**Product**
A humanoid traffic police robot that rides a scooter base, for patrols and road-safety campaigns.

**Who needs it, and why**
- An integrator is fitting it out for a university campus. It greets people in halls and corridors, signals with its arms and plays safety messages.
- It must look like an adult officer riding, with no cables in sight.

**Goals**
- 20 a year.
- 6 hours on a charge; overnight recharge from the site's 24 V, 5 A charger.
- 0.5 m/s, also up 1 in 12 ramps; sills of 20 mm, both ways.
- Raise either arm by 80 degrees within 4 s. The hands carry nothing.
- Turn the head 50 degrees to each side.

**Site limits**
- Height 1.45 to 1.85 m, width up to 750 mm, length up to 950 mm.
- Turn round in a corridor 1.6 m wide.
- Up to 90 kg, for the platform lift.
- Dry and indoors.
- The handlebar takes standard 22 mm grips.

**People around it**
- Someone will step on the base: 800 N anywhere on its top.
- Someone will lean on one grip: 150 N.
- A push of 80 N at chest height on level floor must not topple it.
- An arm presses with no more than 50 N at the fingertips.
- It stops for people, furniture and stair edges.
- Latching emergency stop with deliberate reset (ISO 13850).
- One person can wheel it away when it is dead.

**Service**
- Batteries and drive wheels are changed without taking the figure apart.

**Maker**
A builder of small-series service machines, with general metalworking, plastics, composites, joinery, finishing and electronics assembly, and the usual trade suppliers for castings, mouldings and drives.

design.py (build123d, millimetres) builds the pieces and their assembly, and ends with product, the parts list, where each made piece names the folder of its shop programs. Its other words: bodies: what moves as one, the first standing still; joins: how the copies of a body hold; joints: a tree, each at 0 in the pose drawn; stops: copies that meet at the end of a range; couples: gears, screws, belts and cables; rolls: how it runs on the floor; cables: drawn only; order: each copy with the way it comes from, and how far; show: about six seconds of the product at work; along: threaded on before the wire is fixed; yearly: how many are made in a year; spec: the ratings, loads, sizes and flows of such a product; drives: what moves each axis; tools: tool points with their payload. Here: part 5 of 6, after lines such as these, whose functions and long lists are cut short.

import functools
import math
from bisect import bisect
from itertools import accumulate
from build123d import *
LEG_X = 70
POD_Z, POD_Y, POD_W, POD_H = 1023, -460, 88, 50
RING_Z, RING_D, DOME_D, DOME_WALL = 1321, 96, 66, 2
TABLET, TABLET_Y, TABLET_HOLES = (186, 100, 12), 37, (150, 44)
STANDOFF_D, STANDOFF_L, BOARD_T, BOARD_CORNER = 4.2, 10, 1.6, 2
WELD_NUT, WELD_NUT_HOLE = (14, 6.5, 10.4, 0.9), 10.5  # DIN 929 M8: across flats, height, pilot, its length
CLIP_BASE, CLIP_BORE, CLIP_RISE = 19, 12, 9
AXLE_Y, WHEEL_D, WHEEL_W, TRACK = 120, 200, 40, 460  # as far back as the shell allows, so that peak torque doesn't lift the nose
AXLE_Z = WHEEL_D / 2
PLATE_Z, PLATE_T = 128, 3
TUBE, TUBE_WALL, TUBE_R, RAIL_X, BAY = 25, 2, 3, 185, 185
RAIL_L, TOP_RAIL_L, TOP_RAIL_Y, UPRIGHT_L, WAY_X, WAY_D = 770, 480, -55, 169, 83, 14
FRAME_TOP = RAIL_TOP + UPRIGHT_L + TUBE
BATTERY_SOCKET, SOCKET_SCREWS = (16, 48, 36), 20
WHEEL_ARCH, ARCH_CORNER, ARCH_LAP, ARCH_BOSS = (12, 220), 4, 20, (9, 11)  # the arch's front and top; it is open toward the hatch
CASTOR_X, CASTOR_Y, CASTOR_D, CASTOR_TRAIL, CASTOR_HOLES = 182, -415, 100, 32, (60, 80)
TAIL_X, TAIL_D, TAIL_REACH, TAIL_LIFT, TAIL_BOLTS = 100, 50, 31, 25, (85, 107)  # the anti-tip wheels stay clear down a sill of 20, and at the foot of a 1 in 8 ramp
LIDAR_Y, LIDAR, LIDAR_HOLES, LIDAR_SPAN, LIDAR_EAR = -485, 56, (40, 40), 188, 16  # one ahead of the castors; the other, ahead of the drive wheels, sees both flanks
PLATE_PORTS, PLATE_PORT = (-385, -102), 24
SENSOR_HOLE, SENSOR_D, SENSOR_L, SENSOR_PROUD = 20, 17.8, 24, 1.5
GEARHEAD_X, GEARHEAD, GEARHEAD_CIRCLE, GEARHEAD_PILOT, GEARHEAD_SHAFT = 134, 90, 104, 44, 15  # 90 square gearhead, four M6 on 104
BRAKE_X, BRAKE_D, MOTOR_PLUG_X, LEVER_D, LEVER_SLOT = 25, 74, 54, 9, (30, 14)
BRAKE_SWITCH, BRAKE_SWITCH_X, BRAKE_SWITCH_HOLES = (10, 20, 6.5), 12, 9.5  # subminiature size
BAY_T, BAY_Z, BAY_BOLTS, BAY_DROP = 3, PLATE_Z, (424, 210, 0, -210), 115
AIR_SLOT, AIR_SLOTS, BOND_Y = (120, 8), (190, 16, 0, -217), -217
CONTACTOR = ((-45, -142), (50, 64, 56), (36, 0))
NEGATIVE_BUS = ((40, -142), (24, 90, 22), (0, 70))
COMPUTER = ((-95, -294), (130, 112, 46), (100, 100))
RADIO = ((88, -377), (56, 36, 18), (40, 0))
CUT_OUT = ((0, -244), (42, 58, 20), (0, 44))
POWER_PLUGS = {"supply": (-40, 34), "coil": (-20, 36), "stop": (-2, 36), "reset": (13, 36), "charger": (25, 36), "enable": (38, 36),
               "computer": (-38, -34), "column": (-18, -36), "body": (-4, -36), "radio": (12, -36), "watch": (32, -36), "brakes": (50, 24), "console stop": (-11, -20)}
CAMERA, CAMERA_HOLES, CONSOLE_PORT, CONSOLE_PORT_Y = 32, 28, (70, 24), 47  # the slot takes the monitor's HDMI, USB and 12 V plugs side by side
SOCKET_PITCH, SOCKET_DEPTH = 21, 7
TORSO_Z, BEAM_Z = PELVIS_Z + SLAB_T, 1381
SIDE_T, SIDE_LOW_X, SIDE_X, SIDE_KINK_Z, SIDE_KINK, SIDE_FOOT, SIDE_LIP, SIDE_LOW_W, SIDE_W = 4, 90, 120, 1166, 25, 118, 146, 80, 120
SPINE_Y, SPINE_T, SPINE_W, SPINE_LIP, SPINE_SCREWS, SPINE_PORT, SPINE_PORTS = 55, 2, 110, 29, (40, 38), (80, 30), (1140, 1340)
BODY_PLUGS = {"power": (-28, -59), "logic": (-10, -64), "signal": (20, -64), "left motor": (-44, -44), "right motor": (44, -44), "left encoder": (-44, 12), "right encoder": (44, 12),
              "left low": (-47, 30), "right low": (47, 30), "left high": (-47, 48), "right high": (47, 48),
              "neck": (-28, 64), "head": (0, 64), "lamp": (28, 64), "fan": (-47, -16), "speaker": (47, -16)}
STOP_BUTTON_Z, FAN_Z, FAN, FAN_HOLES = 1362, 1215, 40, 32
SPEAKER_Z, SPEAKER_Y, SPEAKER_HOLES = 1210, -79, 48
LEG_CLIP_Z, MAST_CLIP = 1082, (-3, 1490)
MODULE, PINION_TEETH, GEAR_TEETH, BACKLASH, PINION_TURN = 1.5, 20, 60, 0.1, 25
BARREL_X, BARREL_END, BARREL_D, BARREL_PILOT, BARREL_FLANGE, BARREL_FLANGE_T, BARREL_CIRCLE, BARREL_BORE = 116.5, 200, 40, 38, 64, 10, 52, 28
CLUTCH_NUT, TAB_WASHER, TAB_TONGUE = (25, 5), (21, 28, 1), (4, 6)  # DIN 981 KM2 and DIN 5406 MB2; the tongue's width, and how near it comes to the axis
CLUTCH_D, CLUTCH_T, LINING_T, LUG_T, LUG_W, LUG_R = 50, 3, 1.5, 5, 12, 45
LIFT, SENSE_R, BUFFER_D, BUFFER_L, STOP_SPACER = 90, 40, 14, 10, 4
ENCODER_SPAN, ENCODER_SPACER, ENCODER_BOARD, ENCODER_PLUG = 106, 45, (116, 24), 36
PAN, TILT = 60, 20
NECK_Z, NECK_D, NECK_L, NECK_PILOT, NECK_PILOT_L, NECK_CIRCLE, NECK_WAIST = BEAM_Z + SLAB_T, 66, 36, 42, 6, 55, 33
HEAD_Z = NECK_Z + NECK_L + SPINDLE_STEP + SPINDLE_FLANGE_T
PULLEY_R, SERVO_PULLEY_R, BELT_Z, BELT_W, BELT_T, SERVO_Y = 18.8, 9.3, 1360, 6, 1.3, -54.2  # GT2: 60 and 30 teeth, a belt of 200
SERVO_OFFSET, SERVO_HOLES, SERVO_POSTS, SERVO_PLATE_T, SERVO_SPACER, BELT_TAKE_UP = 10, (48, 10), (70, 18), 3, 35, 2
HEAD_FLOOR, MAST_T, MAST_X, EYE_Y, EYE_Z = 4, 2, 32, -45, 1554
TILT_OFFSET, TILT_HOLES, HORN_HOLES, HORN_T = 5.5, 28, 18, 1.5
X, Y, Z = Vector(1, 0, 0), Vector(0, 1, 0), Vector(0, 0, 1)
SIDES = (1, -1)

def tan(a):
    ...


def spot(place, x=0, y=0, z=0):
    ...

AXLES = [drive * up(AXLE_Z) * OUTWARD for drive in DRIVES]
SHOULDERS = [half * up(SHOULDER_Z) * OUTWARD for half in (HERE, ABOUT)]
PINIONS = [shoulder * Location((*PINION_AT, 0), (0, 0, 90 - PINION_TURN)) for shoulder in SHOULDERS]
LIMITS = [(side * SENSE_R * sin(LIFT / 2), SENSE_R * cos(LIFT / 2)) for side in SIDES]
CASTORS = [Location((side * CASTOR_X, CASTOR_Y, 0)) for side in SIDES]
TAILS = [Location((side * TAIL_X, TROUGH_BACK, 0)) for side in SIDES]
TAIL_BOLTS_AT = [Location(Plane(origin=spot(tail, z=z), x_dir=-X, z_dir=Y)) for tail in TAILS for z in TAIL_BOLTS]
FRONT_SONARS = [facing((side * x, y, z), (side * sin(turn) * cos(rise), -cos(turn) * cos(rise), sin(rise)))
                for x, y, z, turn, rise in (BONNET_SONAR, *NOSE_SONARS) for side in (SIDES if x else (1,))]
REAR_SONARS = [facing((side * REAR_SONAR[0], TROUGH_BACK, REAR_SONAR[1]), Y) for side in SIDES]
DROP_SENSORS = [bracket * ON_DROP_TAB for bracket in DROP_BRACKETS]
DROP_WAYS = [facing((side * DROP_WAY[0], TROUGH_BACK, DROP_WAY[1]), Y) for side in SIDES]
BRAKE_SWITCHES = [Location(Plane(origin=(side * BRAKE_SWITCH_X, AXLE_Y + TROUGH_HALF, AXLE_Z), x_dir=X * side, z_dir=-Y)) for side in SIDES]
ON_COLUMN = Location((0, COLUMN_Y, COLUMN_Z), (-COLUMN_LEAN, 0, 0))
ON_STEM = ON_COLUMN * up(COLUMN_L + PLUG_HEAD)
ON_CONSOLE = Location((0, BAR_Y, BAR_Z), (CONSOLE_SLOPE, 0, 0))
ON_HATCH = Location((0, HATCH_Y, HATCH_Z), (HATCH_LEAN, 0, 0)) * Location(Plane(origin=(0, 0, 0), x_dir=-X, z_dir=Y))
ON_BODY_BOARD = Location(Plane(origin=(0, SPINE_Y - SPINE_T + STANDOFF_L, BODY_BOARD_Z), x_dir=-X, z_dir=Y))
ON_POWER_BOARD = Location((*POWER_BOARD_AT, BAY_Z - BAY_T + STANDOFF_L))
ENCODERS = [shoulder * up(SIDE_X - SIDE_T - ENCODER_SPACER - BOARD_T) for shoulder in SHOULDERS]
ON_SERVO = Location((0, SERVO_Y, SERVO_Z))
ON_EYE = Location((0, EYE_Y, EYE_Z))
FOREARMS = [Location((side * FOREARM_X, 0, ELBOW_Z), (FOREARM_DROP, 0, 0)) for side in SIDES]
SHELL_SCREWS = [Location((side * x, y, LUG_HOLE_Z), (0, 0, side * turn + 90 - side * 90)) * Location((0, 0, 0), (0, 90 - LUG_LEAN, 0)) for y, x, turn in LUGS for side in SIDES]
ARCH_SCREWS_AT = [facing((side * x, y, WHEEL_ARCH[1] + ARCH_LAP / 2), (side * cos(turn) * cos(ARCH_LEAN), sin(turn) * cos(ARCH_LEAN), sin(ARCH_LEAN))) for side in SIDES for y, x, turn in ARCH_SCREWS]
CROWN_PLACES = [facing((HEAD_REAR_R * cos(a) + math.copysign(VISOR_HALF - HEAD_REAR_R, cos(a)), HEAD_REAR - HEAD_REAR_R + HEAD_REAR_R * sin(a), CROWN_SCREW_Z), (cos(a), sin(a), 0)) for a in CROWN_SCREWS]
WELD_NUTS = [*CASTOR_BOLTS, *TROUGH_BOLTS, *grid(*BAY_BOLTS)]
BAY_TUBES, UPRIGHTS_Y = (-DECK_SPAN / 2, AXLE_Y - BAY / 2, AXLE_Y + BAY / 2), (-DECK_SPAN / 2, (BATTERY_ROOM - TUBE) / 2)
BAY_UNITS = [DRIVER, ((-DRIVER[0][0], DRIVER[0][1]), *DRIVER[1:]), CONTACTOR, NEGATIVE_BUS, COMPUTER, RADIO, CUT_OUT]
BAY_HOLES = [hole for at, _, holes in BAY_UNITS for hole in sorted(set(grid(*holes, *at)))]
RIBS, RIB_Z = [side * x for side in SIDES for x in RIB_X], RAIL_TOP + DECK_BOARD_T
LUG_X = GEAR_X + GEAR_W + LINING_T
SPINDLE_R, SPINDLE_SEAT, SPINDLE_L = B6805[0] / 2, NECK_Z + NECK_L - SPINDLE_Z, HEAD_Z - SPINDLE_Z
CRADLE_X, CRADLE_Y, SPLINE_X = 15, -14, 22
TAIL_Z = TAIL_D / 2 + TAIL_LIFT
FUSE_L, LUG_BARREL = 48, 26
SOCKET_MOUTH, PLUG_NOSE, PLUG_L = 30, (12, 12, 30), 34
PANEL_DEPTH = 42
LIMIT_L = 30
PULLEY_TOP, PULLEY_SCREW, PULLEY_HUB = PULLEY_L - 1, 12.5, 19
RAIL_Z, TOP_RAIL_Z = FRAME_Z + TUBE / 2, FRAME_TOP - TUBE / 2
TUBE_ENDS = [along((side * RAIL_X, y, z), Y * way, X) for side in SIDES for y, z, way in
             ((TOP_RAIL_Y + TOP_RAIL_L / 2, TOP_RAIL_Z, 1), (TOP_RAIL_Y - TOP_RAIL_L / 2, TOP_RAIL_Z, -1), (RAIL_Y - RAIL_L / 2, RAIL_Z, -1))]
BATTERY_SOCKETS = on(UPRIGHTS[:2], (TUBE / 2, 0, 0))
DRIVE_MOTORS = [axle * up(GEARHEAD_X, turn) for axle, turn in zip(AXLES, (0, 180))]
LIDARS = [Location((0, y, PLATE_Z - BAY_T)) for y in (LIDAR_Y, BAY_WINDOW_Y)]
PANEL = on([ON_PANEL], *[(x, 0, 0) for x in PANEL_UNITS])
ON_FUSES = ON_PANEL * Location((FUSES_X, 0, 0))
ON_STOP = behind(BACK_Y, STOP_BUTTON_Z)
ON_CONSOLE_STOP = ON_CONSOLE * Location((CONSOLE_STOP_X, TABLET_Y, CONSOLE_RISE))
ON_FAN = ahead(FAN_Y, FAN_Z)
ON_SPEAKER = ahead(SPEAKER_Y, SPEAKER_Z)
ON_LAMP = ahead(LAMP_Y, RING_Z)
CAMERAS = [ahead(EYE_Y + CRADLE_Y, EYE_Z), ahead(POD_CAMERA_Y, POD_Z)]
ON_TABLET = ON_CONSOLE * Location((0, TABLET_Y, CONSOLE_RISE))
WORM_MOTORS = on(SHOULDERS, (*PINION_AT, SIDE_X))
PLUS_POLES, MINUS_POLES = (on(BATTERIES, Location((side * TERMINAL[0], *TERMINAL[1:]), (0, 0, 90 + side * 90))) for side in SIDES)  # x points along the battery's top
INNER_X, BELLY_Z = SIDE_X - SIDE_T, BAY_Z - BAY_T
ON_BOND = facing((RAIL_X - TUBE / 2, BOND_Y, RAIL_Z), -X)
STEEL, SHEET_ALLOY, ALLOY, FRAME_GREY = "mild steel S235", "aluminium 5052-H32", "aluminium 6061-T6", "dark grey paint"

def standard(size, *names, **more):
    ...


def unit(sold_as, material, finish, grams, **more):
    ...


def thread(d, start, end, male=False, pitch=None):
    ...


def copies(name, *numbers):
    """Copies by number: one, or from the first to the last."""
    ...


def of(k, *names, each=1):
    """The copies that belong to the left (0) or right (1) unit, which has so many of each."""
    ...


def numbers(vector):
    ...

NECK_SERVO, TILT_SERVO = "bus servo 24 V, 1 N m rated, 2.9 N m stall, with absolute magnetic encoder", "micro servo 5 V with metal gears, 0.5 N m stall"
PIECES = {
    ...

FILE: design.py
    "Clutch nut": unit("shaft nut DIN 981 KM2, M15 x 1", "steel", "blackened steel", 12, threads=[thread(15, (0, 0, 0), (0, 0, CLUTCH_NUT[1]), pitch=1)]),
    "Tab washer": unit("tab washer DIN 5406 MB2", "steel", "steel", 2.5),
    "Rubber stop": unit("rubber sleeve 14 x 9.7 x 10, 90 Shore A", "rubber", "black rubber", 1),
    "Stop spacer": unit("spacer 10 x 6.2 x 4", "steel", "zinc steel", 1.5),
    "Limit switch": unit("inductive limit switch M5 x 0.5, range 1.5, 12 V NPN", "stainless steel", "stainless steel", 6, threads=[thread(5, (0, 0, 0), (0, 0, LIMIT_L), True, 0.5)]),
    "Neck servo": unit(NECK_SERVO, "ABS", "black plastic", 62),
    "Neck servo spline": unit(NECK_SERVO, "steel", "brass", 3, threads=[thread(3, (0, 0, 15), (0, 0, 8))]),
    "Neck pulley": unit("timing pulley GT2, 60 teeth, bore 25", "aluminium", "aluminium", 40, threads=[thread(4, way * PULLEY_HUB + Z * PULLEY_SCREW, way * SPINDLE_R + Z * PULLEY_SCREW) for way in (X, -Y)]),
    "Servo pulley": unit("timing pulley GT2, 30 teeth, for a 25-tooth servo spline", "aluminium", "aluminium", 7),
    "Neck belt": unit("timing belt GT2 200 x 6", "rubber", "black rubber", 3),
    "Tilt servo": unit(TILT_SERVO, "ABS", "#2440a0 plastic", 12),
    "Tilt servo spline": unit(TILT_SERVO, "brass", "brass", 1, threads=[thread(2, (SPLINE_X, 0, 0), (SPLINE_X + 6, 0, 0))]),
    "Servo horn": unit("double-arm servo horn, splined", "PA6", "white plastic", 0.5),
    "Encoder spacer": unit("hexagon spacer M3 x 45", "brass", "brass", 8, threads=[thread(3, (0, 0, 0), (0, 0, ENCODER_SPACER))]),
    "Servo spacer": unit("hexagon spacer M3 x 35", "brass", "brass", 6, threads=[thread(3, (0, 0, 0), (0, 0, SERVO_SPACER))]),
    "Weld nut": unit("weld nut DIN 929 M8", STEEL, FRAME_GREY, 6, threads=[thread(8, (0, 0, WELD_NUT[1]), (0, 0, -WELD_NUT[3]))]),
    "Bond lug": unit("toothed ring terminal M4", "brass", "brass", 0.25),
    "Cable clip": unit("self-adhesive cable clip 12", "PA6", "white plastic", 1.2),
    "Port grommet": unit("oval grommet 80 x 30", "rubber", "black rubber", 3),
    "Console bush": unit("slit oval cable bush 70 x 24 x 2", "rubber", "black rubber", 1.5),
    "Trough bush": unit("slit cable bush 10 x 4", "rubber", "black rubber", 0.4),
    "Rib tape": unit("firm self-adhesive foam tape 12 x 10, 180 long", "foam", "#2a2a2c rubber", 4),
    "Deck tape": unit("firm self-adhesive foam tape 12 x 10, 204 long", "foam", "#2a2a2c rubber", 5),
    "Coupling key": unit("parallel key DIN 6885 A 5 x 5 x 18", "steel", "steel", 3.3),
    "Wheel key": unit("parallel key DIN 6885 A 6 x 6 x 20", "steel", "steel", 5),
    "Wheel washer": unit("shaft end washer 30 x 8.4 x 3", "steel", "zinc steel", 15),
    "Hatch washer": unit("rubber washer 12 x 5.3 x 1.5", "rubber", "black rubber", 0.2),
    "Tube cap": unit("ribbed tube insert 25 x 25 x 2", "LDPE", "black plastic", 3),
    "Motor cable bush": unit("cable bush 14 x 25", "rubber", "black rubber", 2),
    "Post top bush": unit("slit oval cable bush 28 x 14 x 25", "rubber", "black rubber", 3),
    "Sensor bush": unit("rubber bush 20 x 6", "rubber", "#0d0d10 rubber", 1),
    "Neck bush": unit("cable bush 17 x 6", "rubber", "black rubber", 0.8),
    "Sensor cable bush": unit("cable bush 24 x 6", "rubber", "black rubber", 1.2),
    "Post foot bush": unit("cable bush 36 x 8", "rubber", "black rubber", 2),
    "Shell bush": unit("self-adhesive rubber spacer 18 x 6.4 x 8", "rubber", "black rubber", 2),
    "Shell washer": unit("rubber washer 16 x 6.4 x 2", "rubber", "black rubber", 1),

    **standard("BEARING 6004", "Axle bearing inner", "Axle bearing outer"),
    **standard("BEARING 6002", "Shoulder bearing inner", "Shoulder bearing outer"),
    **standard("BEARING 6805", "Neck bearing inner", "Neck bearing outer"),
    **standard("MAGNET 6x3", "Encoder magnet"),  # the kind that is magnetised across its diameter
    **standard("ISO2338 4x12", "Stop pin"),
    **standard("STANDOFF M3x10", "Standoff"),
    **standard("CLINCH M5", "Clinch nut"),
    **standard("ISO7040 M6", "Stop nut"),
    **standard("ISO4035 M5x0.5", "Limit switch nut"),
    # Machine screws and set screws go in with medium threadlocker, except into plastic, nylon-insert nuts and the batteries' poles.
    **standard("ISO4026 M4x6", "Pulley screw"),
    **standard("ISO4026 M5x6", "Coupling screw", "Pinion screw"),
    **standard("ISO4762 M2x5", "Tilt servo screw", "Horn screw"),
    **standard("ISO4762 M2x10", "Brake switch screw"),
    **standard("ISO4762 M4x8", "Flank screw"),
    **standard("ISO4762 M4x12", "Cap screw", "Arm cover screw"),
    **standard("ISO4762 M4x16", "Neck screw"),
    **standard("ISO4762 M5x12", "Housing screw"),
    **standard("ISO4762 M5x16", "Plug screw", "Arm screw", "Elbow bolt", "Foot screw", "Beam screw", "Chest tray screw"),
    **standard("ISO4762 M5x30", "Top screw"),
    **standard("ISO4762 M6x16", "Gearhead screw"),
    **standard("ISO4762 M6x20", "Stop screw"),
    **standard("ISO4762 M8x16", "Flange screw"),
    **standard("ISO7380 M3x6", "Board screw", "Servo screw"),
    **standard("ISO7380 M3x8", "Sensor screw", "Fuse block screw"),
    **standard("ISO7380 M3x12", "Spacer screw", "Servo pulley screw"),
    **standard("ISO7380 M3x20", "Hanger screw", "Ring screw"),
    **standard("ISO7380 M4x6", "Tablet screw", "Post screw", "Pod screw"),
    **standard("ISO7380 M4x8", "Unit screw", "Lidar plate screw"),
    **standard("ISO7380 M4x10", "Motor screw"),
    **standard("ISO7380 M4x12", "Head screw"),
    **standard("ISO7380 M5x10", "Hatch screw", "Terminal screw"),
    **standard("ISO7380 M5x12", "Shoulder screw"),
    **standard("ISO7380 M6x10", "Bracket screw"),
    **standard("ISO7380 M6x20", "Shell screw", finish="blackened steel"),
    **standard("ISO7380 M8x16", "Wheel screw", "Castor bolt", "Tail castor bolt", "Trough bolt", "Tray bolt"),
    **standard("TAPPING 2.2x6.5", "Camera screw", "Cradle screw"),
    **standard("TAPPING 2.9x9.5", "Speaker screw", "Crown screw", "Rim screw"),
    **standard("TAPPING 2.9x16", "Fan screw"),
    **standard("TAPPING 3.5x13", "Former screw", "Lid screw", "Leg cover screw"),
    **standard("TAPPING 3.5x13", "Wheel cover screw", finish="blackened steel"),
    **standard("TAPPING 3.5x19", "Wrist screw"),
    **standard("TAPPING 3.5x25", "Socket screw"),
    **standard("TAPPING 4.2x9.5", "Bond screw", "Keeper screw"),
    **standard("TAPPING 4.2x19", "Pelvis screw", "Deck screw"),
}

# ---------------------------------------------------------------- what moves, and what holds
# The rotors of fan and lidars, the buttons, the brakes' levers and the castors' brake pedals move inside their units, and are drawn as fixed
HANDS = list(enumerate(("left", "right")))
BODIES = {"frame": []}
JOINTS, JOINS, COUPLES, MOTORS, STOPS = [], [], [], [], []


def hinge(name, moves, at, axis, base="frame", **more):
    JOINTS.append({"name": name, "type": "hinge", "on": base, "moves": moves, "at": numbers(at), "axis": numbers(axis), **more})


def join(how, first, *others):
    JOINS.extend([other, first, how] for other in others)


def side_nuts(k):
    """The clinch nuts in a torso side: two in its foot, two in its lip."""
    return [f"Clinch nut-{2 * k + n}" for n in (1, 2, 5, 6)]


PLATE_NUTS, TROUGH_NUTS = copies("Weld nut", 1, len(WELD_NUTS)), copies("Weld nut", len(WELD_NUTS) + 1, len(WELD_NUTS) + len(TAIL_BOLTS_AT))

for k, hand in HANDS:
    side, Hand = SIDES[k], hand.capitalize()
    BODIES[f"{hand} wheel"] = [*of(k, "Drive motor shaft", "Axle", "Coupling spider", "Coupling key", "Axle spacer", "Wheel key", "Wheel hub", "Wheel tyre", "Wheel washer", "Wheel screw"),
                               *of(k, "Coupling hub", "Coupling screw", "Axle bearing inner", each=2)]
    BODIES[f"{hand} castor"] = of(k, "Castor fork", "Castor pedal")
    BODIES[f"{hand} castor wheel"] = of(k, "Castor wheel")
    BODIES[f"{hand} tail wheel"] = of(k, "Tail castor wheel")
    BODIES[f"{hand} pinion"] = of(k, "Shoulder motor shaft", "Shoulder pinion", "Pinion screw")
    # The gear and its two discs turn with the arm by friction alone, and slip at 11 N m
    BODIES[f"{hand} arm"] = [*of(k, "Shoulder shaft", "Long spacer", "Short spacer", "Lug plate", "Shoulder gear", "Pressure plate", "Disc spring", "Tab washer", "Clutch nut", "Magnet holder", "Encoder magnet"),
                             *of(k, "Arm plate", "Forearm tube", "Elbow clamp", "Wrist screw"),
                             *of(k, "Shoulder bearing inner", "Friction disc", "Elbow bolt", "Cap screw", each=2), *of(k, "Arm cover screw", each=3), *of(k, "Arm screw", each=4),
                             *[f"{Hand} {cover}-1" for cover in ("shoulder cap", "upper arm", "elbow", "forearm", "hand")]]
    hinge(f"{hand} wheel", f"{hand} wheel", (side * TRACK / 2, AXLE_Y, AXLE_Z), X)
    hinge(f"{hand} castor swivel", f"{hand} castor", spot(CASTORS[k], z=PLATE_Z - 9), Z)
    hinge(f"{hand} castor wheel", f"{hand} castor wheel", spot(CASTORS[k], 0, CASTOR_TRAIL, CASTOR_D / 2), X, f"{hand} castor")
    hinge(f"{hand} tail wheel", f"{hand} tail wheel", spot(TAILS[k], 0, TAIL_REACH, TAIL_Z), X)
    hinge(f"{hand} shoulder", f"{hand} arm", spot(SHOULDERS[k], z=BARREL_END), -X, range=[0, LIFT])
    hinge(f"{hand} pinion", f"{hand} pinion", spot(PINIONS[k], z=SIDE_X), -X)
    COUPLES.append({"follows": f"{hand} pinion", "drive": f"{hand} shoulder", "ratio": -GEAR_TEETH / PINION_TEETH, "between": of(k, "Shoulder pinion", "Shoulder gear")})
    MOTORS += [{"joint": f"{hand} wheel", "by": of(k, "Drive motor", "Drive motor shaft"), "rated": 7.6, "peak": 15, "speed": 360, "brake": True},
               {"joint": f"{hand} shoulder", "by": of(k, "Shoulder motor", "Shoulder motor shaft"), "rated": 8, "peak": 10, "speed": 30}]
    STOPS += [{"joint": f"{hand} shoulder", "at": at, "between": [*of(k, "Lug plate"), stop]} for at, stop in zip((LIFT, 0)[::side], of(k, "Rubber stop", each=2))]
    join("press", *of(k, "Axle"), *of(k, "Axle bearing inner", each=2))
    join("press", *of(k, "Axle housing"), *of(k, "Axle bearing outer", each=2))
    join("press", *of(k, "Shoulder shaft"), *of(k, "Shoulder bearing inner", each=2))
    join("press", *of(k, "Shoulder housing"), *of(k, "Shoulder bearing outer", each=2))
    join("glue", *of(k, "Magnet holder", "Shoulder shaft", "Encoder magnet"))
    for sleeve_copy, screw in zip(of(k, "Rubber stop", each=2), of(k, "Stop screw", each=2)):
        join("press", screw, sleeve_copy)
    join("glue", "Cross tube-4", *of(k, "Cable clip"))
    join("glue", *of(k, "Torso side"), f"Cable clip-{k + 3}")
    join("press", "Handlebar-1", *of(k, "Grip"))
    join("press", *of(k, "Top rail"), *copies("Tube cap", 3 * k + 1, 3 * k + 2))
    join("press", *of(k, "Side rail"), f"Tube cap-{3 * k + 3}")
    join("press", *of(k, "Bay tube"), *[f"Motor cable bush-{k + n}" for n in (1, 3)])
    join("press", *of(k, "Leg post", "Post foot bush"))
    join("press", *of(k, "Torso side"), *side_nuts(k))
    join("press", *of(k, "Battery"), *of(k, "Terminal cover", each=2))
    join("press", *of(k, "Battery socket", "Battery plug"))
    join("press", "Drive trough-1", *of(k, "Trough bush"))
    join("glue", *of(k, "Rib sole"), *of(k, "Bonnet rib", each=2))
    # MIG fillet welds
    join("weld", *of(k, "Leg post", "Post flange", "Post plug"))
    join("weld", *of(k, "Side rail"), *copies("Cross tube", 1, 2), *copies("Bay tube", 1, 3), *[f"Upright-{k + n}" for n in (1, 3)], *of(k, "Drop sensor bracket"))
    join("weld", *of(k, "Top rail"), *[f"Upright-{k + n}" for n in (1, 3)], *copies("Cross tube", 3, 4), "Service panel-1")

join("weld", "Support plate-1", *copies("Side rail", 1, 2), *copies("Cross tube", 1, 2), *copies("Bay tube", 1, 3), *copies("Shell lug", 1, 6), *copies("Hatch post", 1, 2))
join("weld", "Support plate-1", *PLATE_NUTS)  # projection welds
join("weld", "Drive trough-1", *TROUGH_NUTS, *copies("Drop sensor bracket", 3, 4))
join("weld", "Battery tray-1", *copies("Bay tube", 1, 3))
join("weld", "Column pad-1", *copies("Cross tube", 1, 2))
join("weld", "Deck plate-1", *copies("Cross tube", 3, 4))
join("weld", "Column tube-1", "Column flange-1", "Post plug-3")
join("weld", "Handlebar-1", "Stem-1", "Console-1")
for k in range(3):
    join("press", *of(k, "Post plug", "Post top bush"))
join("press", "Column tube-1", "Post foot bush-3")
AHEAD, SONARS = len(FRONT_SONARS), len(FRONT_SONARS) + len(REAR_SONARS)
for k, (wall, sensor) in enumerate(zip([*["Base shell-1"] * AHEAD, *["Drive trough-1"] * len(REAR_SONARS), *copies("Drop sensor bracket", 1, 4)],
                                       [*copies("Ultrasonic sensor", 1, SONARS), *copies("Drop sensor", 1, 4)])):
    join("press", *of(k, "Sensor bush"), wall, sensor)
for k in range(len(SHELL_SCREWS)):
    join("glue", *of(k, "Shell lug", "Shell bush"))
join("glue", "Deck board-1", "Deck pad-1", "Deck tape-1", *copies("Bonnet rib", 1, len(RIBS)))
for k in range(len(RIBS)):
    join("glue", *of(k, "Bonnet rib", "Rib tape"))
join("press", "Camera mast-1", "Neck bush-1")
join("glue", "Camera mast-1", "Cable clip-5")
join("press", "Console-1", "Console bush-1")
join("press", "Electronics tray-1", *copies("Standoff", 1, 4), *copies("Sensor cable bush", 1, 2))
join("press", "Chest tray-1", *copies("Standoff", 5, 8), *copies("Port grommet", 1, 2), *copies("Clinch nut", 9, 12))
join("press", "Neck housing-1", *copies("Neck bearing outer", 1, 2))
join("press", "Neck shaft-1", *copies("Neck bearing inner", 1, 2), "Stop pin-1")
for half in copies("Column half", 1, 2):
    join("glue", half, "Lower former-1", "Upper former-1")
join("glue", "Column half-1", "Column half-2")
join("glue", "Pod rim-1", "Pod lens-1")
join("glue", "Visor-1", "Crown-1", *copies("Temple boss", 1, 2))
join("tie", "Battery strap-1", "Battery tray-1", *copies("Battery", 1, 2))  # drawn tight in its cam buckle, not knotted

BODIES["head"] = ["Neck shaft-1", "Stop pin-1", "Neck spacer-1", "Neck pulley-1", "Face-1", "Crown-1", "Visor-1", "Camera mast-1", "Neck bush-1", "Cable clip-5", "Tilt servo-1", *copies("Head screw", 1, 4),
                  *of(0, "Neck bearing inner", "Pulley screw", "Crown screw", "Temple boss", "Tilt servo screw", each=2)]
BODIES["neck servo output"] = ["Neck servo spline-1", "Servo pulley-1", "Servo pulley screw-1"]
BODIES["camera"] = ["Tilt servo spline-1", "Servo horn-1", "Horn screw-1", "Camera cradle-1", "Camera-1", *of(0, "Cradle screw", "Camera screw", each=2)]
hinge("head pan", "head", (0, 0, NECK_Z + NECK_L), Z, range=[-PAN, PAN])
hinge("neck servo", "neck servo output", (0, SERVO_Y, BELT_Z), Z)
hinge("camera tilt", "camera", spot(ON_EYE, SPLINE_X), -X, "head", range=[-TILT, TILT])
COUPLES.append({"follows": "neck servo", "drive": "head pan", "between": ["Servo pulley-1", "Neck pulley-1"], "belt": "Neck belt-1"})
MOTORS += [{"joint": "head pan", "by": ["Neck servo-1", "Neck servo spline-1"], "rated": 1.8, "peak": 2.4, "speed": 60},  # the servo is set to 1.3 N m at most, which the belt carries
           {"joint": "camera tilt", "by": ["Tilt servo-1", "Tilt servo spline-1"], "rated": 0.15, "peak": 0.5, "speed": 60}]
STOPS += [{"joint": "head pan", "at": side * PAN, "between": ["Stop pin-1", "Neck housing-1"]} for side in SIDES]


# ---------------------------------------------------------------- order of assembly
def put(what, way=None, travel=40):
    step = {"put": [what] if isinstance(what, str) else what}
    return step if way is None else {**step, "from": numbers(way), "travel": travel}


def group(name, way, travel, *steps):
    """Built aside, then put on as one."""
    return [{"group": name, "steps": list(steps)}, put("@" + name, way, travel)]


def bearing(name, number):
    return [f"{name} bearing inner-{number}", f"{name} bearing outer-{number}"]


COLUMN_UP, COLUMN_BACK, CONSOLE_UP, HATCH_OUT = ON_COLUMN.z_axis.direction, ON_COLUMN.y_axis.direction, ON_CONSOLE.z_axis.direction, ON_HATCH.z_axis.direction


def drop_steps(*which):
    """Bush and sensor go into each of these brackets."""
    return [put(copy, DROP_SENSORS[k].z_axis.direction, 30) for k in which for copy in (*of(SONARS + k, "Sensor bush"), *of(k, "Drop sensor"))]


def frame_steps():
    return [put("Support plate-1"), put(PLATE_NUTS, Z), put(copies("Side rail", 1, 2), Z), put([*copies("Cross tube", 1, 2), *copies("Bay tube", 1, 3)], Z),
            put("Column pad-1", Z), put("Battery tray-1", Z), put(copies("Upright", 1, 4), Z), put(copies("Top rail", 1, 2), Z), put([*copies("Cross tube", 3, 4), "Service panel-1"], Z, 60),
            put("Deck plate-1", Z), put(copies("Shell lug", 1, 6), Z), put(copies("Hatch post", 1, 2), Z), *[put(of(k, "Drop sensor bracket"), X * side) for k, side in enumerate(SIDES)],
            *[put(of(k, "Tube cap"), p.z_axis.direction) for k, p in enumerate(TUBE_ENDS)], put(copies("Motor cable bush", 1, 4), -Y), put(copies("Cable clip", 1, 2), -Z, 20),
            put("Bond lug-1", -X), put("Bond screw-1", -X), *drop_steps(0, 1),
            put(["Main switch-1", "Reset switch-1", "Charging socket-1", "Fuse block-1"], Y, 60), put(copies("Panel nut", 1, 3), -Y, 50), put(copies("Fuse block screw", 1, 2), Y, 20),
            *[put(of(k, name, each=each), X * side) for k, side in enumerate(SIDES) for name, each in (("Battery socket", 1), ("Socket screw", 2))],
            put(copies("Rib sole", 1, 2), Z), put(copies("Deck screw", 5, 8), Z), put(copies("Bonnet rib", 1, 4), Z),
            put("Deck board-1", Z), put(copies("Deck screw", 1, 4), Z), put(["Deck pad-1", "Deck tape-1", *copies("Rib tape", 1, 4)], Z)]


def drive_steps(k):
    out, keyed = AXLES[k].z_axis.direction, AXLES[k].x_axis.direction
    axle = group(f"axle {k + 1}", -out, 120, put(of(k, "Axle")), put(bearing("Axle", 2 * k + 1), out, 90), put(of(k, "Coupling key"), keyed, 20),
                 put(f"Coupling hub-{2 * k + 2}", -out), put(f"Coupling screw-{2 * k + 2}", -keyed, 15))
    hub = group(f"axle unit {k + 1}", out, 60, put(of(k, "Axle housing")), *axle, put(of(k, "Axle spacer"), out, 70), put(bearing("Axle", 2 * k + 2), out, 60))
    return [*group(f"drive {k + 1}", Z, 130, put(of(k, "Drive bracket")), put(of(k, "Drive motor", "Drive motor shaft"), -out, 50), put(of(k, "Gearhead screw", each=4), out, 20),
                   put(f"Coupling hub-{2 * k + 1}", out), put(f"Coupling screw-{2 * k + 1}", -keyed, 15), put(of(k, "Coupling spider"), out),
                   *hub, put(of(k, "Housing screw", each=4), out, 20), put(of(k, "Wheel key"), keyed, 20)),
            put(of(k, "Bracket screw", each=4), -Z, 20)]


def wheel_steps(k, hand):
    """With hatch and wheel cover off, a wheel goes on and comes off through its arch."""
    out = AXLES[k].z_axis.direction
    return [put(of(k, "Wheel hub", "Wheel tyre"), out, 90), put(of(k, "Wheel washer"), out), put(of(k, "Wheel screw"), out),
            {"put": [f"{hand.capitalize()} wheel cover-1"], "path": [numbers(out * 4 - Z * (ARCH_LAP + 4)), numbers(out * 50)]},
            *[put(f"Wheel cover screw-{n + 1}", ARCH_SCREWS_AT[n].z_axis.direction, 20) for n in (2 * k, 2 * k + 1)]]


def base_steps():
    posts = [step for k, (flange, tube, way) in enumerate((("Post flange-1", "Leg post-1", Z), ("Post flange-2", "Leg post-2", Z), ("Column flange-1", "Column tube-1", COLUMN_UP)))
             for step in group(f"post {k + 1}", way, 40, put(flange), put(tube, way), put(of(k, "Post plug"), way), put(of(k, "Post foot bush"), -way))]
    outs = [p.z_axis.direction for p in SHELL_SCREWS]
    return [*posts, put(copies("Flange screw", 1, 12), Z, 25),
            *group("column cover", COLUMN_UP, 850, put("Column half-1"), put(["Lower former-1", "Upper former-1"], -COLUMN_BACK, 80), put("Column half-2", -COLUMN_BACK, 120)),
            *[put(of(k, "Shell bush"), out, 15) for k, out in enumerate(outs)], {"put": ["Base shell-1"], "path": [numbers(COLUMN_UP * 680), [0, 0, 280]]},
            *[put(of(k, name), out, 30) for name in ("Shell washer", "Shell screw") for k, out in enumerate(outs)],
            *[put(of(k, name), p.z_axis.direction, 30) for name in ("Sensor bush", "Ultrasonic sensor") for k, p in enumerate(FRONT_SONARS)]]


def belly_steps():
    """Drives, lidars and castors go in from below, with the frame on a stand. The tray follows once the robot stands on its wheels."""
    tray = {"group": "electronics", "steps": [
        put("Electronics tray-1"), put(copies("Standoff", 1, 4), -Z, 20), put(copies("Sensor cable bush", 1, 2), Z),
        put([*copies("Motor driver", 1, 2), "Contactor-1", "Negative bus-1", "Computer-1", "Radio receiver-1", "Battery cut-out-1"], Z), put(copies("Unit screw", 1, len(BAY_HOLES)), -Z, 15),
        put("Power board-1", Z), put(copies("Board screw", 1, 4), Z, 15)]}
    drives = group("drives", -Z, 130, put("Drive trough-1"), put(TROUGH_NUTS, -Y, 20), put(copies("Drop sensor bracket", 3, 4), Y),
                   put(copies("Brake switch", 1, 2), -Y), put(copies("Brake switch screw", 1, 4), -Y, 20), *drive_steps(0), *drive_steps(1), put(copies("Release lever", 1, 2), Y, 60),
                   put(copies("Sensor bush", AHEAD + 1, SONARS), Y), put(copies("Ultrasonic sensor", AHEAD + 1, SONARS), Y), put(copies("Trough bush", 1, 2), Y, 6), *drop_steps(2, 3),
                   *[put(of(k, "Tail castor fork", "Tail castor wheel"), Y) for k in (0, 1)], put(copies("Tail castor bolt", 1, 4), Y, 60))
    lidars = [step for k in (0, 1) for step in group(f"lidar {k + 1}", -Z, 20, put(of(k, "Lidar plate")), put(of(k, "Lidar"), -Z), put(of(k, "Sensor screw", each=4), Z, 15))]
    return [*drives, put(copies("Trough bolt", 1, 4), -Z, 20), *wheel_steps(*HANDS[0]), *wheel_steps(*HANDS[1]), *lidars, put(copies("Lidar plate screw", 1, 4), -Z, 15),
            *[put(of(k, "Castor plate", "Castor fork", "Castor pedal", "Castor wheel"), -Z) for k in (0, 1)], put(copies("Castor bolt", 1, 8), -Z, 20),
            tray, {"put": ["@electronics"], "path": [[0, 0, -BAY_DROP], [0, 90, 0], [520, 0, 0]]}, put(copies("Tray bolt", 1, 4), -Z, 20)]


def column_steps():
    bar = group("handlebar", COLUMN_UP, 80, put("Console-1"), put("Handlebar-1", X, 700), put("Stem-1", -CONSOLE_UP), put("Console bush-1", -CONSOLE_UP, 8), put("Grip-1", X, 150), put("Grip-2", -X, 150),
                put(["Tablet-1", "Tablet screen-1"], CONSOLE_UP), put(copies("Tablet screw", 1, 4), -CONSOLE_UP, 60),
                put("Stop button-2", CONSOLE_UP, 50), put("Panel nut-5", -CONSOLE_UP, 50))
    return [put("Pod-1", COLUMN_UP, 90), put(copies("Former screw", 1, 2), COLUMN_UP, 20), put("Pod screw-1", -COLUMN_BACK, 110),
            *bar, put(copies("Plug screw", 9, 12), COLUMN_UP, 25), put("Post top bush-3", COLUMN_UP, 50),
            put("Camera-2", -Y), put(copies("Camera screw", 3, 4), -Y), *group("pod window", -Y, 50, put("Pod rim-1"), put("Pod lens-1", -Y)),
            put(copies("Rim screw", 1, 2), Y, 130), put("Pod lid-1", Z, 60), put(copies("Lid screw", 1, 2), Z, 50)]


def pelvis_steps():
    return [put("Pelvis plate-1", Z, 50), put(copies("Plug screw", 1, 8), Z, 30), put(copies("Post top bush", 1, 2), Z, 60),
            put("Pelvis half-1", -Y, 100), put("Pelvis half-2", Y, 100), put(copies("Pelvis screw", 1, 4), Z, 30)]


def leg_steps():
    halves = lambda half, way: [put(copies(f"Boot {half}", 1, 2), way, 70), *[put([f"Left {name} {half}-1", f"Right {name} {half}-1"], way, 90) for name in ("shin", "thigh", "knee", "hip cap")]]
    return [*halves("rear", Y), put(copies("Post screw", 1, 10), Y, 60), *halves("front", -Y), put(copies("Leg cover screw", 1, 20), Y, 80)]


def shoulder_steps(k):
    out = SHOULDERS[k].z_axis.direction
    spindle = group(f"shoulder spindle {k + 1}", out, 60, put(of(k, "Shoulder housing")), put(bearing("Shoulder", 2 * k + 2), out, 20), put(of(k, "Shoulder shaft"), out, 130),
                    put(of(k, "Long spacer"), -out, 120), put(bearing("Shoulder", 2 * k + 1), -out, 50), put(of(k, "Magnet holder"), -out, 15), put(of(k, "Encoder magnet"), -out, 10))
    return group(f"shoulder {k + 1}", out, 120, put(of(k, "Torso side")), put(side_nuts(k)[:2], Z, 10), put(side_nuts(k)[2:], -Z, 10),
                 *spindle, put(of(k, "Shoulder screw", each=4), -out, 20), put(f"Cable clip-{k + 3}", -out, 20),
                 put(of(k, "Stop spacer", each=2), -out), put(of(k, "Stop screw", each=2), -out), put(of(k, "Stop nut", each=2), out, 20), put(of(k, "Rubber stop", each=2), -out, 20),
                 put(of(k, "Shoulder motor", "Shoulder motor shaft"), out), put(of(k, "Motor screw", each=4), -out, 20),
                 put(of(k, "Shoulder pinion"), -out), put(of(k, "Pinion screw"), -PINIONS[k].x_axis.direction, 12),
                 *[put(name, -out) for name in (*of(k, "Short spacer", "Lug plate"), f"Friction disc-{2 * k + 1}", *of(k, "Shoulder gear"), f"Friction disc-{2 * k + 2}",
                                                *of(k, "Pressure plate", "Disc spring", "Tab washer", "Clutch nut"))],
                 put(of(k, "Limit switch", each=2), out), put(of(k, "Limit switch nut", each=2), out),
                 put(of(k, "Encoder spacer", each=2), -out), put([f"Spacer screw-{4 * k + n}" for n in (1, 3)], out, 15),
                 put(of(k, "Encoder board"), -out), put([f"Spacer screw-{4 * k + n}" for n in (2, 4)], -out, 15))


def torso_steps():
    neck = group("neck", Z, 50, put("Neck housing-1"), put(bearing("Neck", 2), Z, 20), *group("neck shaft", Z, 80, put("Neck shaft-1"), put("Stop pin-1", Z, 20)), put(bearing("Neck", 1), -Z))
    servo = group("neck servo", -Z, 40, put("Servo plate-1"), put(["Neck servo-1", "Neck servo spline-1"], Z), put(copies("Servo screw", 1, 4), Z, 15), put("Servo pulley-1", Z),
                  put("Servo pulley screw-1", Z), put(copies("Servo spacer", 1, 4), Z), put(copies("Spacer screw", 9, 12), -Z, 15))
    tray = group("chest tray", Y, 60, put("Chest tray-1"), put(copies("Clinch nut", 9, 10), Z, 10), put(copies("Clinch nut", 11, 12), -Z, 10),
                 put(copies("Standoff", 5, 8), -Y, 15), put(copies("Port grommet", 1, 2), -Y, 15), put("Body board-1", Y), put(copies("Board screw", 5, 8), Y, 15))
    return [*group("torso", Z, 60, put("Shoulder beam-1"), *neck, put(copies("Neck screw", 1, 4), -Z, 25), put("Neck spacer-1", -Z), put("Neck pulley-1", -Z),
                   put("Pulley screw-1", X, 10), put("Pulley screw-2", -Y, 10), *servo, put(copies("Hanger screw", 1, 4), Z, 25),
                   {"put": ["Neck belt-1"], "in_place": "wound"},  # an endless belt, looped on while the servo is slid in
                   *shoulder_steps(0), *shoulder_steps(1), put(copies("Beam screw", 1, 4), Z), *tray, put(copies("Chest tray screw", 1, 2), Z, 60)),
            put([*copies("Foot screw", 1, 4), *copies("Chest tray screw", 3, 4)], -Z, 140)]


def cover_steps():
    front = group("chest", -Y, 130, put("Chest shell-1"), *group("chest ring", -Y, 20, put("Chest ring-1"), put("Chest dome-1", Y, 20)), put(["Chest lamp-1", "Speaker-1"], Y),
                  put([*copies("Ring screw", 1, 3), *copies("Speaker screw", 1, 2)], Y, 25))
    back = group("back", Y, 130, put("Back cover-1"), put("Stop button-1", Y, 50), put("Panel nut-4", -Y, 50), put("Fan-1", -Y), put(copies("Fan screw", 1, 2), -Y, 25))
    flanks = lambda first: [put([f"Flank screw-{first + k + n}" for n in (0, 2)], X * SIDES[k], 60) for k in (0, 1)]
    return [put("Waist half-1", -Y, 100), put("Waist half-2", Y, 100), *flanks(1), *front, *back, *flanks(5), put(copies("Top screw", 1, 4), Z, 35)]


def arm_steps(k, hand):
    out, ahead_of = X * SIDES[k], -FOREARMS[k].y_axis.direction
    upper, elbow, forearm, fingers, cap = (f"{hand.capitalize()} {name}-1" for name in ("upper arm", "elbow", "forearm", "hand", "shoulder cap"))
    return [*group(f"{hand} arm", out, 140, put(of(k, "Arm plate")), put(of(k, "Forearm tube"), out), put(of(k, "Elbow clamp"), -ahead_of, 60), put(of(k, "Elbow bolt", each=2), out),
                   put(upper, Z, 190), put(elbow, Y, 100),
                   put(of(k, "Arm cover screw", each=3), Y, 30), put(forearm, ahead_of, 150), put(fingers, ahead_of, 50), put(of(k, "Wrist screw"), -FOREARMS[k].z_axis.direction, 30)),
            put(of(k, "Arm screw", each=4), out, 25), put(cap, out, 180), put(of(k, "Cap screw", each=2), Y, 90)]


def head_steps():
    eye = group("camera mast", Z, 130, put("Camera mast-1"), put(["Tilt servo-1", "Tilt servo spline-1"], X), put(copies("Tilt servo screw", 1, 2), X, 25), put("Cable clip-5", -X, 20),
                *group("cradle", -X, 20, put("Camera cradle-1"), put("Servo horn-1", X, 10), put(copies("Cradle screw", 1, 2), X, 15)),
                put("Horn screw-1", -X, 15), put("Camera-1", -Y), put(copies("Camera screw", 1, 2), -Y, 15))
    helmet = group("helmet", Z, 80, put("Crown-1"), put("Visor-1", -Y, 130), *[put(of(k, "Temple boss"), X * side, 15) for k, side in enumerate(SIDES)])
    return [put("Face-1", Z), *eye, put(copies("Head screw", 1, 4), Z, 20), put("Neck bush-1", Z, 150), *helmet,
            *[put(of(k, "Crown screw"), p.z_axis.direction, 15) for k, p in enumerate(CROWN_PLACES)]]


def battery_steps():
    """Each battery is fused, wired to its plug and covered on the bench, so that no tool meets a pole inside the frame."""
    batteries = [step for k in (0, 1) for step in group(f"battery {k + 1}", Y, 340, put(of(k, "Battery")), put(of(k, "Main fuse", "Battery lug"), Z),
                                                        put(of(k, "Terminal screw", each=2), Z), put(of(k, "Terminal cover", each=2), Z))]
    return [*batteries, {"put": ["Battery strap-1"], "in_place": "tied"},  # threaded under the tray and buckled
            *[{"put": of(k, "Battery keeper"), "path": [[0, 40, 0], [-side * 60, 0, 0], [0, 130, 0]]} for k, side in enumerate(SIDES)], put(copies("Keeper screw", 1, 4), Y, 160),
            put(copies("Battery plug", 1, 2), Y, 150), put("Hatch-1", HATCH_OUT, 90), put(copies("Hatch washer", 1, 4), HATCH_OUT), put(copies("Hatch screw", 1, 4), HATCH_OUT)]


ORDER = [*frame_steps(), *base_steps(), *belly_steps(), *pelvis_steps(), *torso_steps(), *cover_steps(), *column_steps(), *leg_steps(),
         *arm_steps(*HANDS[0]), *arm_steps(*HANDS[1]), *head_steps(), *battery_steps()]


# ---------------------------------------------------------------- harness
def lead(d, colour, *corners):
    """A cable through corners, bent at three and a half diameters. A corner on a moving body is (body, point)."""
    bodies, points = zip(*[(c[0], Vector(c[1])) if isinstance(c, tuple) and isinstance(c[0], str) else ("frame", Vector(c)) for c in corners])
    ways = [(b - a).normalized() for a, b in zip(points, points[1:])]
    through = [(bodies[0], points[0], ways[0])]
    for k in range(1, len(points) - 1):
        u, v = ways[k - 1], ways[k]
        room = min((points[k] - points[j]).length * (0.9 if j in (0, len(points) - 1) else 0.48) for j in (k - 1, k + 1))
        leg = min(max(3.5 * d * tan(u.get_angle(v) / 2), d), room)
        through += [(bodies[k], points[k] - u * leg, u), (bodies[k], points[k] + v * leg, v)]
    through.append((bodies[-1], points[-1], ways[-1]))
    return {"d": d, "finish": f"{colour} rubber", "through": [[body, [round(c, 1) for c in p], [round(c, 3) for c in way]] for body, p, way in through]}


def cores(d, colours, step, *corners):
    """Wires side by side, a step apart."""
    moved = lambda c, by: (c[0], Vector(c[1]) + by) if isinstance(c, tuple) and isinstance(c[0], str) else Vector(c) + by
    return [lead(d, colour, *[moved(c, Vector(step) * (k - (len(colours) - 1) / 2)) for c in corners]) for k, colour in enumerate(colours)]


PAIR = ("red", "black")


def rising(at, height):
    """A terminal that is wired from above, and the corner over it."""
    return Vector(at), Vector(Vector(at).X, Vector(at).Y, height)


def on_unit(which, x=0, y=0, z=None):
    (u, v), size, _ = which
    return Vector(u + x, v + y, BAY_Z + (size[2] if z is None else z))


def power_plug(name, height, aside=0):
    return rising(spot(ON_POWER_BOARD, *POWER_PLUGS[name], BOARD_T + 2) + X * aside, height)


def body_plug(name, reach=20):
    """A plug at the edge of the body board, and the corner outside it."""
    x, y = BODY_PLUGS[name]
    out = (math.copysign(reach, x), 0) if abs(y) < 55 else (0, math.copysign(reach, y))
    return spot(ON_BODY_BOARD, x, y, BOARD_T + 3), spot(ON_BODY_BOARD, x + out[0], y + out[1], BOARD_T + 3)


def panel_terminal(place, x=0, y=0, reach=24):
    """A terminal behind the service panel, and the corner ahead of it."""
    return spot(place, x, y, -PANEL_DEPTH), spot(place, x, y, -PANEL_DEPTH - reach)


def socket_terminal(k, rise, reach=26):
    """A pole of a battery's socket, and the corner ahead of it."""
    at = spot(BATTERY_SOCKETS[k], BATTERY_SOCKET[0] / 2, SOCKET_MOUTH - BATTERY_SOCKET[1]) + Z * rise
    return at, at - Y * reach


def sensor_tail(place, reach=16):
    return spot(place, z=SENSOR_PROUD - SENSOR_L), spot(place, z=SENSOR_PROUD - SENSOR_L - reach)


def back(corners):
    return corners[::-1]


def up_column(x, side, y):
    """Round the column's pad on one side, and up through the tube's foot; the plugs are fed in through the window below it."""
    return [(side * 66 + x, y + 60, 186), (side * 66 + x, y, 170), (side * 60 + x, y, 140), (x, y, 140), spot(ON_COLUMN, x, 0, 10), spot(ON_STEM, x, 0, 30)]


CLIP_Z = FRAME_TOP - TUBE - CLIP_RISE


def up_leg(side, off):
    """Through the clip under the deck, the post, and the clip above it."""
    post, clip = side * (LEG_X + off), side * (SIDE_LOW_X - SIDE_T - CLIP_RISE + off)
    return [(post, 0, CLIP_Z), (post, 0, TORSO_Z + 10), (clip, 0, LEG_CLIP_Z - 12), (clip, 0, LEG_CLIP_Z + 22)]


def up_mast(x, off):
    """From the neck's bore, where the lead twists, through the clip on the mast."""
    (y, z), clip = MAST_CLIP, MAST_X - MAST_T - CLIP_RISE + off
    return [("head", p) for p in ((x, 0, HEAD_Z + 18), (clip, y, z - 14), (clip, y, z + 14))]


HARNESS_Z, BOW_Y = 312, -215


def looped(at, x, height=HARNESS_Z):
    """From a terminal on the tray, in a bow that lets the tray down to be unplugged."""
    return [*rising(at, 236), (x, BOW_Y, 256), (x, BOW_Y, height)]


def battery_leads(k):
    """From a battery's fuse and its negative pole to its plug."""
    s, plug = SIDES[k], spot(BATTERY_SOCKETS[k], BATTERY_SOCKET[0] / 2, SOCKET_MOUTH + PLUG_L)
    return [lead(5, colour, spot(pole, reach), spot(pole, reach + 18), spot(pole, reach + 18) + Y * 50, (s * 150, plug.Y + 28, plug.Z + rise), plug + Vector(0, 28, rise), plug + Z * rise)
            for colour, pole, reach, rise in (("red", PLUS_POLES[k], FUSE_L, 8), ("black", MINUS_POLES[k], LUG_BARREL, -8))]


def bay_way(side, off, rise=0, front=-230):
    """Through the two bushes under the batteries, from the front to the rear."""
    return [(side * (WAY_X + off), y, RAIL_Z + rise) for y in (front, BAY_TUBES[1] + 22)]


def switch_leads(k, x, reach):
    """Where the leads leave the top of a brake's switch, and the corner over it."""
    top = spot(BRAKE_SWITCHES[k], x, z=BRAKE_SWITCH[2] / 2) + Z * BRAKE_SWITCH[1] / 2
    return top, top + Z * reach


def tablet_socket(k, reach):
    """The corner behind the monitor's HDMI (-1), USB (0) or 12 V (1) socket, and the socket."""
    return [spot(ON_TABLET, k * SOCKET_PITCH, CONSOLE_PORT_Y - TABLET_Y, z) for z in (-reach, SOCKET_DEPTH)]


def base_cables(k):
    s, driver = SIDES[k], BAY_UNITS[k]
    port = lambda x, reach: (on_unit(driver, s * x, -58, 14), on_unit(driver, s * x, -58 - reach, 14))
    sonar_in, sonar_out = (spot(REAR_SONARS[k], z=SENSOR_PROUD - SENSOR_L) + X * s * x for x in (5, -3))
    motor_plug = spot(DRIVE_MOTORS[k], 53, 0, MOTOR_PLUG_X - GEARHEAD_X) + Z * 11
    sensor_port = lambda x, y, height: back(rising(on_unit(COMPUTER, x + s * 3, y), height))
    return [
        *battery_leads(k),
        lead(5, "red", *rising(on_unit(CONTACTOR, s * 16, -18, 64), 214), (20 + s * 80, -196, 214), on_unit(driver, s * 22, -80, 76), *back(port(22, 22))),
        lead(5, "black", *rising(on_unit(NEGATIVE_BUS, 0, -20 + s * 8), 204), (50 + s * 55, -190, 204), on_unit(driver, s * 12, -80, 66), *back(port(12, 22))),
        lead(6, "black", *port(0, 26), *bay_way(s, 2.4), (s * 66, 72, 150), (s * MOTOR_PLUG_X, 110, 150), (s * MOTOR_PLUG_X, motor_plug.Y, 150), motor_plug),
        lead(3, "blue", *rising(on_unit(COMPUTER, s * 12, 48), 192), on_unit(driver, -s * 20, -71, 64), *back(port(-20, 13))),
        lead(2, "yellow", *power_plug("enable", 186 + 4 * k, 2 * s), on_unit(driver, -s * 12, -70, 58 + 4 * k), *back(port(-12, 12))),
        lead(3, "grey", *sensor_tail(FRONT_SONARS[k]), (s * 146, -430, 236), (s * 146, -372, 226), (-111 + s * 12, -372, 226), *sensor_port(-16, -44, 226)),
        lead(3, "grey", *sensor_tail(FRONT_SONARS[3 + k]), (s * 136, -520, 204), (s * 136, -378, 204), (-125 + s * 3, -366, 204), *sensor_port(-30, -44, 204)),
        lead(3, "grey", *sensor_tail(DROP_SENSORS[k]), (s * 192, -384, 214), (-97 + s * 12, -384, 214), *sensor_port(-2, -44, 214)),
        lead(3, "grey", *sensor_tail(DROP_SENSORS[2 + k], 8), spot(DROP_WAYS[k], z=-36), sonar_in - Y * 13.5, sonar_in),
        lead(3, "grey", sonar_out, sonar_out - Y * 12, (s * 152, 160, 120), (s * 146, 183, 120), (s * 76, 183, 120), (s * 40, 174, 122), (s * 40, 172, 149), (s * 44, 66, 149),
             *back(bay_way(s, -2.8, -1.8)), (s * (WAY_X - 2.8), -230, 186), *sensor_port(30, 36, 186)),
    ]


def side_cables(k, hand):
    s = SIDES[k]
    rear, front = (spot(SHOULDERS[k], x * s, y, LUG_X + LUG_T + 1 + LIMIT_L) for x, y in LIMITS)
    motor = spot(WORM_MOTORS[k], 74, -15.5, 16)
    encoder = spot(ENCODERS[k], ENCODER_PLUG, -5, BOARD_T + 2)
    round_plate = [(128, 50, 1226), (100, 52, 1203)] if k == 0 else [(-128, -48, 1226), (-100, -50, 1205), (-72, -30, 1201)]
    return [
        *cores(2, PAIR, (-2 * s, 0, 2), *body_plug(f"{hand} motor", 26), *back(round_plate), motor),
        lead(2.5, "grey", *body_plug(f"{hand} encoder", 24), (s * 72, 36, 1262), (encoder.X, encoder.Y, 1282), encoder),
        lead(2.5, "blue", *body_plug(f"{hand} high", 30), (s * 118, 69, 1300), (s * 148, 56, 1332), rear + X * s * 14, rear),
        lead(2.5, "blue", *body_plug(f"{hand} low", 30), (s * 116, 68, 1284), (s * 142, 60, 1300), (s * 163, 44, 1338), (s * 164, 10, 1362), front + X * s * 20, front),
    ]


# Rails:
#   24 V battery: two 12 V 24 Ah in series, each with a 20 A fuse on its pole and a plug of its own -> main switch -> fuse block, both on the service panel.
#   24 V motors, one pole of the contactor each: 10 A to each wheel driver (3.8 A rated, 8 A peak), 5 A up the left leg to the shoulders and the neck servo.
#   24 V logic, 3 A, not switched by the contactor -> low-voltage cut-out -> power board, and on up the left leg to the body board.
#   12 V 2 A, twice, on the power board -> computer; tablet. 5 V 0.5 A there -> radio receiver. 5 V from the computer -> lidars, ultrasonic and drop sensors, cameras.
#   12 V 2 A on the body board -> limit switches, lamp, fan. 5 V 2 A there -> controller, encoders, tilt servo, amplifier. So it speaks and flashes when stopped or on charge.
#   The charging socket joins ahead of the main switch, through its own 5 A fuse and a diode that keeps its pins dead. The negative pole is bonded to the frame.
# Loads: each wheel motor, with its brake, Hall sensors and encoder, hangs on its own driver, which the computer commands over RS-485.
#   Its lead stays in the frame, and is unplugged at the motor, through the battery tray, before the trough comes down; so are the tail's sensors and switches.
#   Each shoulder motor (0.8 A rated, 2 A peak) has a DRV8871 on the body board, which also reads its encoder board and its two limit switches.
#   These sense the lug across a gap of 1, some 10 degrees before each stop; from there the arm creeps to its end by the encoder.
#   The body board drives both servos (neck: 1.4 A at stall), lamp, fan and speaker, and talks to the computer through the signal cable in the right leg.
#   Each camera, each lidar and the tablet's touch panel has its own shielded USB lead to the computer. One lidar and five sonars look ahead, the other lidar along both flanks, two sonars astern.
#   Four drop sensors watch the floor, 250 ahead of the castors and 170 behind the drive wheels, outside all their tracks; each rear one shares a sonar's bus lead.
#   Astern, and at the nose in a turn on the spot, the computer keeps to 0.3 m/s, from which the robot stops in 60.
# Emergency stop, latched: the contactor's coil runs through both stop buttons, the switches of both brake levers, its own auxiliary contact, and a transistor that the
#   computer's watchdog holds on. Once it has dropped, wheels, arms and neck have no power and the brakes are closed, and only the key switch pulls it in again.
#   The two red levers under the tail open the brakes by hand; while either is out, the key does nothing. At 22 V the cut-out drops everything.
# Protective stop, which resets itself: the buttons' second contacts, in series too, feed the drivers' enable inputs, which return through three transistors in series, held on by
#   the radio's fail-safe output, the computer's "clear" output and the watchdog. An obstacle, a drop or the tablet's stop key ends "clear": the drivers then close
#   the brakes, the contactor stays in, and the robot goes on when the way is clear. The charger's plug turns all the transistors off.
#   The computer reads buttons, brake levers and contactor.
# Plugs: on each board, leads of unlike pin-out end in JST plugs of another series or number of ways, so that none fits a socket where it would do harm.
# A lead with several cores is drawn as its sheath, ending on one of its terminals
CABLES = [
    lead(5, "black", *socket_terminal(0, -8, 40), (206, 19, 302), (-206, 19, 302), (-206, 19, 248), socket_terminal(1, 8)[0]),
    lead(5, "red", *socket_terminal(0, 8), (206, 33, HARNESS_Z), (150, 40, HARNESS_Z), *back(panel_terminal(PANEL[0], -4, reach=50))),
    lead(5, "red", *panel_terminal(PANEL[0], 4, reach=42), *back(panel_terminal(ON_FUSES, -40, reach=42))),
    lead(5, "black", *socket_terminal(1, -8, 170), (-160, -150, 240), (0, -120, 240), *back(rising(on_unit(NEGATIVE_BUS, 0, 30), 240))),
    lead(8, "red", *panel_terminal(ON_FUSES, -24, reach=30), (-42, 96, HARNESS_Z), *back(looped(on_unit(CONTACTOR, 0, 18, 64), -42))),
    lead(3, "red", *panel_terminal(ON_FUSES, -10), (-54, 96, HARNESS_Z), *back(looped(on_unit(CUT_OUT, -8, 20), -54))),
    lead(3, "red", *panel_terminal(PANEL[2], 4, 4, 14), *back(panel_terminal(ON_FUSES, 40, 5, 14))),
    lead(3, "red", *panel_terminal(ON_FUSES, 24, -5, 54), *back(panel_terminal(PANEL[0], -4, -5, 54))),
    lead(3, "black", *panel_terminal(PANEL[2], 4, -4, 20), (-20, 120, 300), (-215, 110, 300), (-218, 44, 290), (-212, 40, 233), socket_terminal(1, -8)[0] - X * 4),
    lead(2.5, "yellow", *panel_terminal(PANEL[2], -4), (48, 120, HARNESS_Z), *back(looped(power_plug("charger", 0)[0], 48))),
    lead(2.5, "yellow", *panel_terminal(PANEL[1]), (70, 96, HARNESS_Z - 5), (34, 60, HARNESS_Z - 5), *back(looped(power_plug("reset", 0)[0], 34, HARNESS_Z - 5))),
    lead(3, "black", *rising(on_unit(NEGATIVE_BUS, 0, 4), 194), *back(rising(on_unit(CUT_OUT, 8, 20), 194))),
    *cores(3, PAIR, (0, 3.2, 0), *rising(on_unit(CUT_OUT, 0, -20), 176), *back(power_plug("supply", 176))),

    lead(3, "green", *rising(on_unit(NEGATIVE_BUS, 0, 16), 280), (RAIL_X - 20, BOND_Y, 280), (RAIL_X - 20, BOND_Y, RAIL_Z + 16), spot(ON_BOND, z=1) + Z * 4),
    lead(3.5, "yellow", *rising(on_unit(CONTACTOR, 8, -27), 200), *back(power_plug("coil", 200))),
    lead(4, "red", *power_plug("computer", 196), *back(rising(on_unit(COMPUTER, 58, -20), 196))),
    lead(3, "blue", *power_plug("watch", 204), *back(rising(on_unit(COMPUTER, 58, -32), 204))),
    lead(3, "yellow", *power_plug("radio", 176), *back(rising(on_unit(RADIO, 0, 0), 176))),
    lead(3, "blue", *rising(on_unit(RADIO, -16, 0), 186), *back(rising(on_unit(COMPUTER, 58, -44), 186))),
    lead(2.5, "yellow", *power_plug("brakes", 226), (WAY_X - 2.8, -130, 226), *bay_way(1, -2.8, 1.8, -130), (30, 62, 149), (14, 100, 149), (14, 166, 149), (14, 166, 121), *back(switch_leads(0, 2, 11))),
    lead(1.5, "yellow", *switch_leads(0, -2, 8), *back(switch_leads(1, -2, 8))),
    lead(3, "grey", spot(LIDARS[0], 0, LIDAR / 2, -14), (0, PLATE_PORTS[0], BELLY_Z - 14), (0, PLATE_PORTS[0], 164), (0, -330, 164), on_unit(COMPUTER, 65, -36, 36)),
    lead(3, "grey", spot(LIDARS[1], 0, -LIDAR / 2, -14), (0, PLATE_PORTS[1], BELLY_Z - 14), (0, PLATE_PORTS[1], 164), (0, -260, 164), on_unit(COMPUTER, 65, 34, 36)),
    lead(3, "grey", *sensor_tail(FRONT_SONARS[2], 14), (-88, -530, 194), (-92, -390, 194), (-139, -360, 194), *back(rising(on_unit(COMPUTER, -44, -44), 194))),
    lead(3, "red", *power_plug("column", 260), (66, -390, 260), *up_column(7, 1, -484), (27, -318, 1044), spot(ON_CONSOLE, 27, -24, -24), spot(ON_CONSOLE, 25, 26, -24), *tablet_socket(1, 36)),
    lead(2.5, "yellow", *power_plug("console stop", 260), (72, -384, 260), *up_column(11, 1, -478), (29, -318, 1040), spot(ON_CONSOLE, 29, -24, -28),
         spot(ON_CONSOLE_STOP, -30, 0, -36), spot(ON_CONSOLE_STOP, -9.5, 0, -36)),
    lead(4, "blue", *rising(on_unit(COMPUTER, 12, -20), 260), (-74, -390, 260), *up_column(-7, -1, -481), (-27, -318, 1044), spot(ON_CONSOLE, -27, -24, -24), spot(ON_CONSOLE, -25, 26, -24), *tablet_socket(-1, 36)),
    lead(3, "black", *rising(on_unit(COMPUTER, 44, -20), 234), (-56, -390, 234), *up_column(3.5, -1, -477), (24, -318, 1047), spot(ON_CONSOLE, 24, -24, -21), spot(ON_CONSOLE, 20, 26, -24), *tablet_socket(0, 36)),
    lead(3, "grey", *rising(on_unit(COMPUTER, 36, 10), 260), (-62, -380, 260), *up_column(0, -1, -487), (0, -410, POD_Z + 30), (0, -446, POD_Z + 31), (0, -446, POD_Z + 11), spot(CAMERAS[1], 0, 11, BOARD_T)),
    lead(5, "red", *looped(on_unit(CONTACTOR, 0, -18, 64), LEG_X - 3.2, CLIP_Z), *up_leg(1, -3.2), (30, 20, SPINE_PORTS[0]), *back(body_plug("power", 42))),
    lead(3, "red", *power_plug("body", CLIP_Z), (LEG_X + 0.9, -130, CLIP_Z), *up_leg(1, 0.9), (66, -10, 1130), (10, 4, SPINE_PORTS[0]), *back(body_plug("logic", 36))),
    lead(3, "yellow", *power_plug("stop", CLIP_Z), (LEG_X + 4, -120, CLIP_Z), *up_leg(1, 4), (62, 14, 1200), (62, -24, 1290), (62, 30, STOP_BUTTON_Z), (62, 76, STOP_BUTTON_Z), spot(ON_STOP, -9.5, 0, -36)),
    lead(5, "blue", *rising(on_unit(COMPUTER, 27.5, 46), CLIP_Z), *up_leg(-1, -2.5), (-24, 16, SPINE_PORTS[0]), *back(body_plug("signal", 36))),
    lead(3.5, "grey", *rising(on_unit(COMPUTER, 20, 24), CLIP_Z), (-2.5 - LEG_X, -130, CLIP_Z), *up_leg(-1, 2.5), (-40, 0, 1180), (-2, 0, 1300), (-2, 0, 1372), *up_mast(-2, -2.5),
         ("head", (0, 16, 1534)), ("head", (0, -12, EYE_Z)), ("camera", spot(CAMERAS[0]))),
    lead(3, "yellow", *body_plug("neck", 26), (40, 0, 1332), spot(ON_SERVO, 44, 0, -20), spot(ON_SERVO, 30, 0, -20)),
    *cores(1.6, PAIR, (2.5, 0, 0), *body_plug("lamp", 26), (-36, -30, 1330), (-20, -84, RING_Z), spot(ON_LAMP, -20, 0, -2)),
    # The fan's and the back stop button's leads hang in bows that let the back cover off by 160.
    *cores(1.4, PAIR, (-1.5, 1.5, 1.5), *body_plug("fan", 18), (64, 60, 1160), (40, 78, 1160), (40, 98, 1180), (40, 98, FAN_Z), spot(ON_FAN, FAN / 2, 0, 5)),
    *cores(1.6, PAIR, (0, 0, 2.5), *body_plug("speaker", 20), (-64, -10, 1222), (-36, -64, SPEAKER_Z), spot(ON_SPEAKER, -14, 0, -15)),
    *cores(1.2, (*PAIR, "yellow"), (1.3, 0, 0), *body_plug("head", 28), (3, 0, 1337), (3, 0, 1372), *up_mast(3, 2.5), ("head", (24, 10, 1524)),
           ("head", (46, 6, 1540)), ("head", (46, -8, EYE_Z)), ("head", spot(ON_EYE, 46, TILT_OFFSET + 11.5))),
    *base_cables(0), *base_cables(1), *side_cables(*HANDS[0]), *side_cables(*HANDS[1]),
]
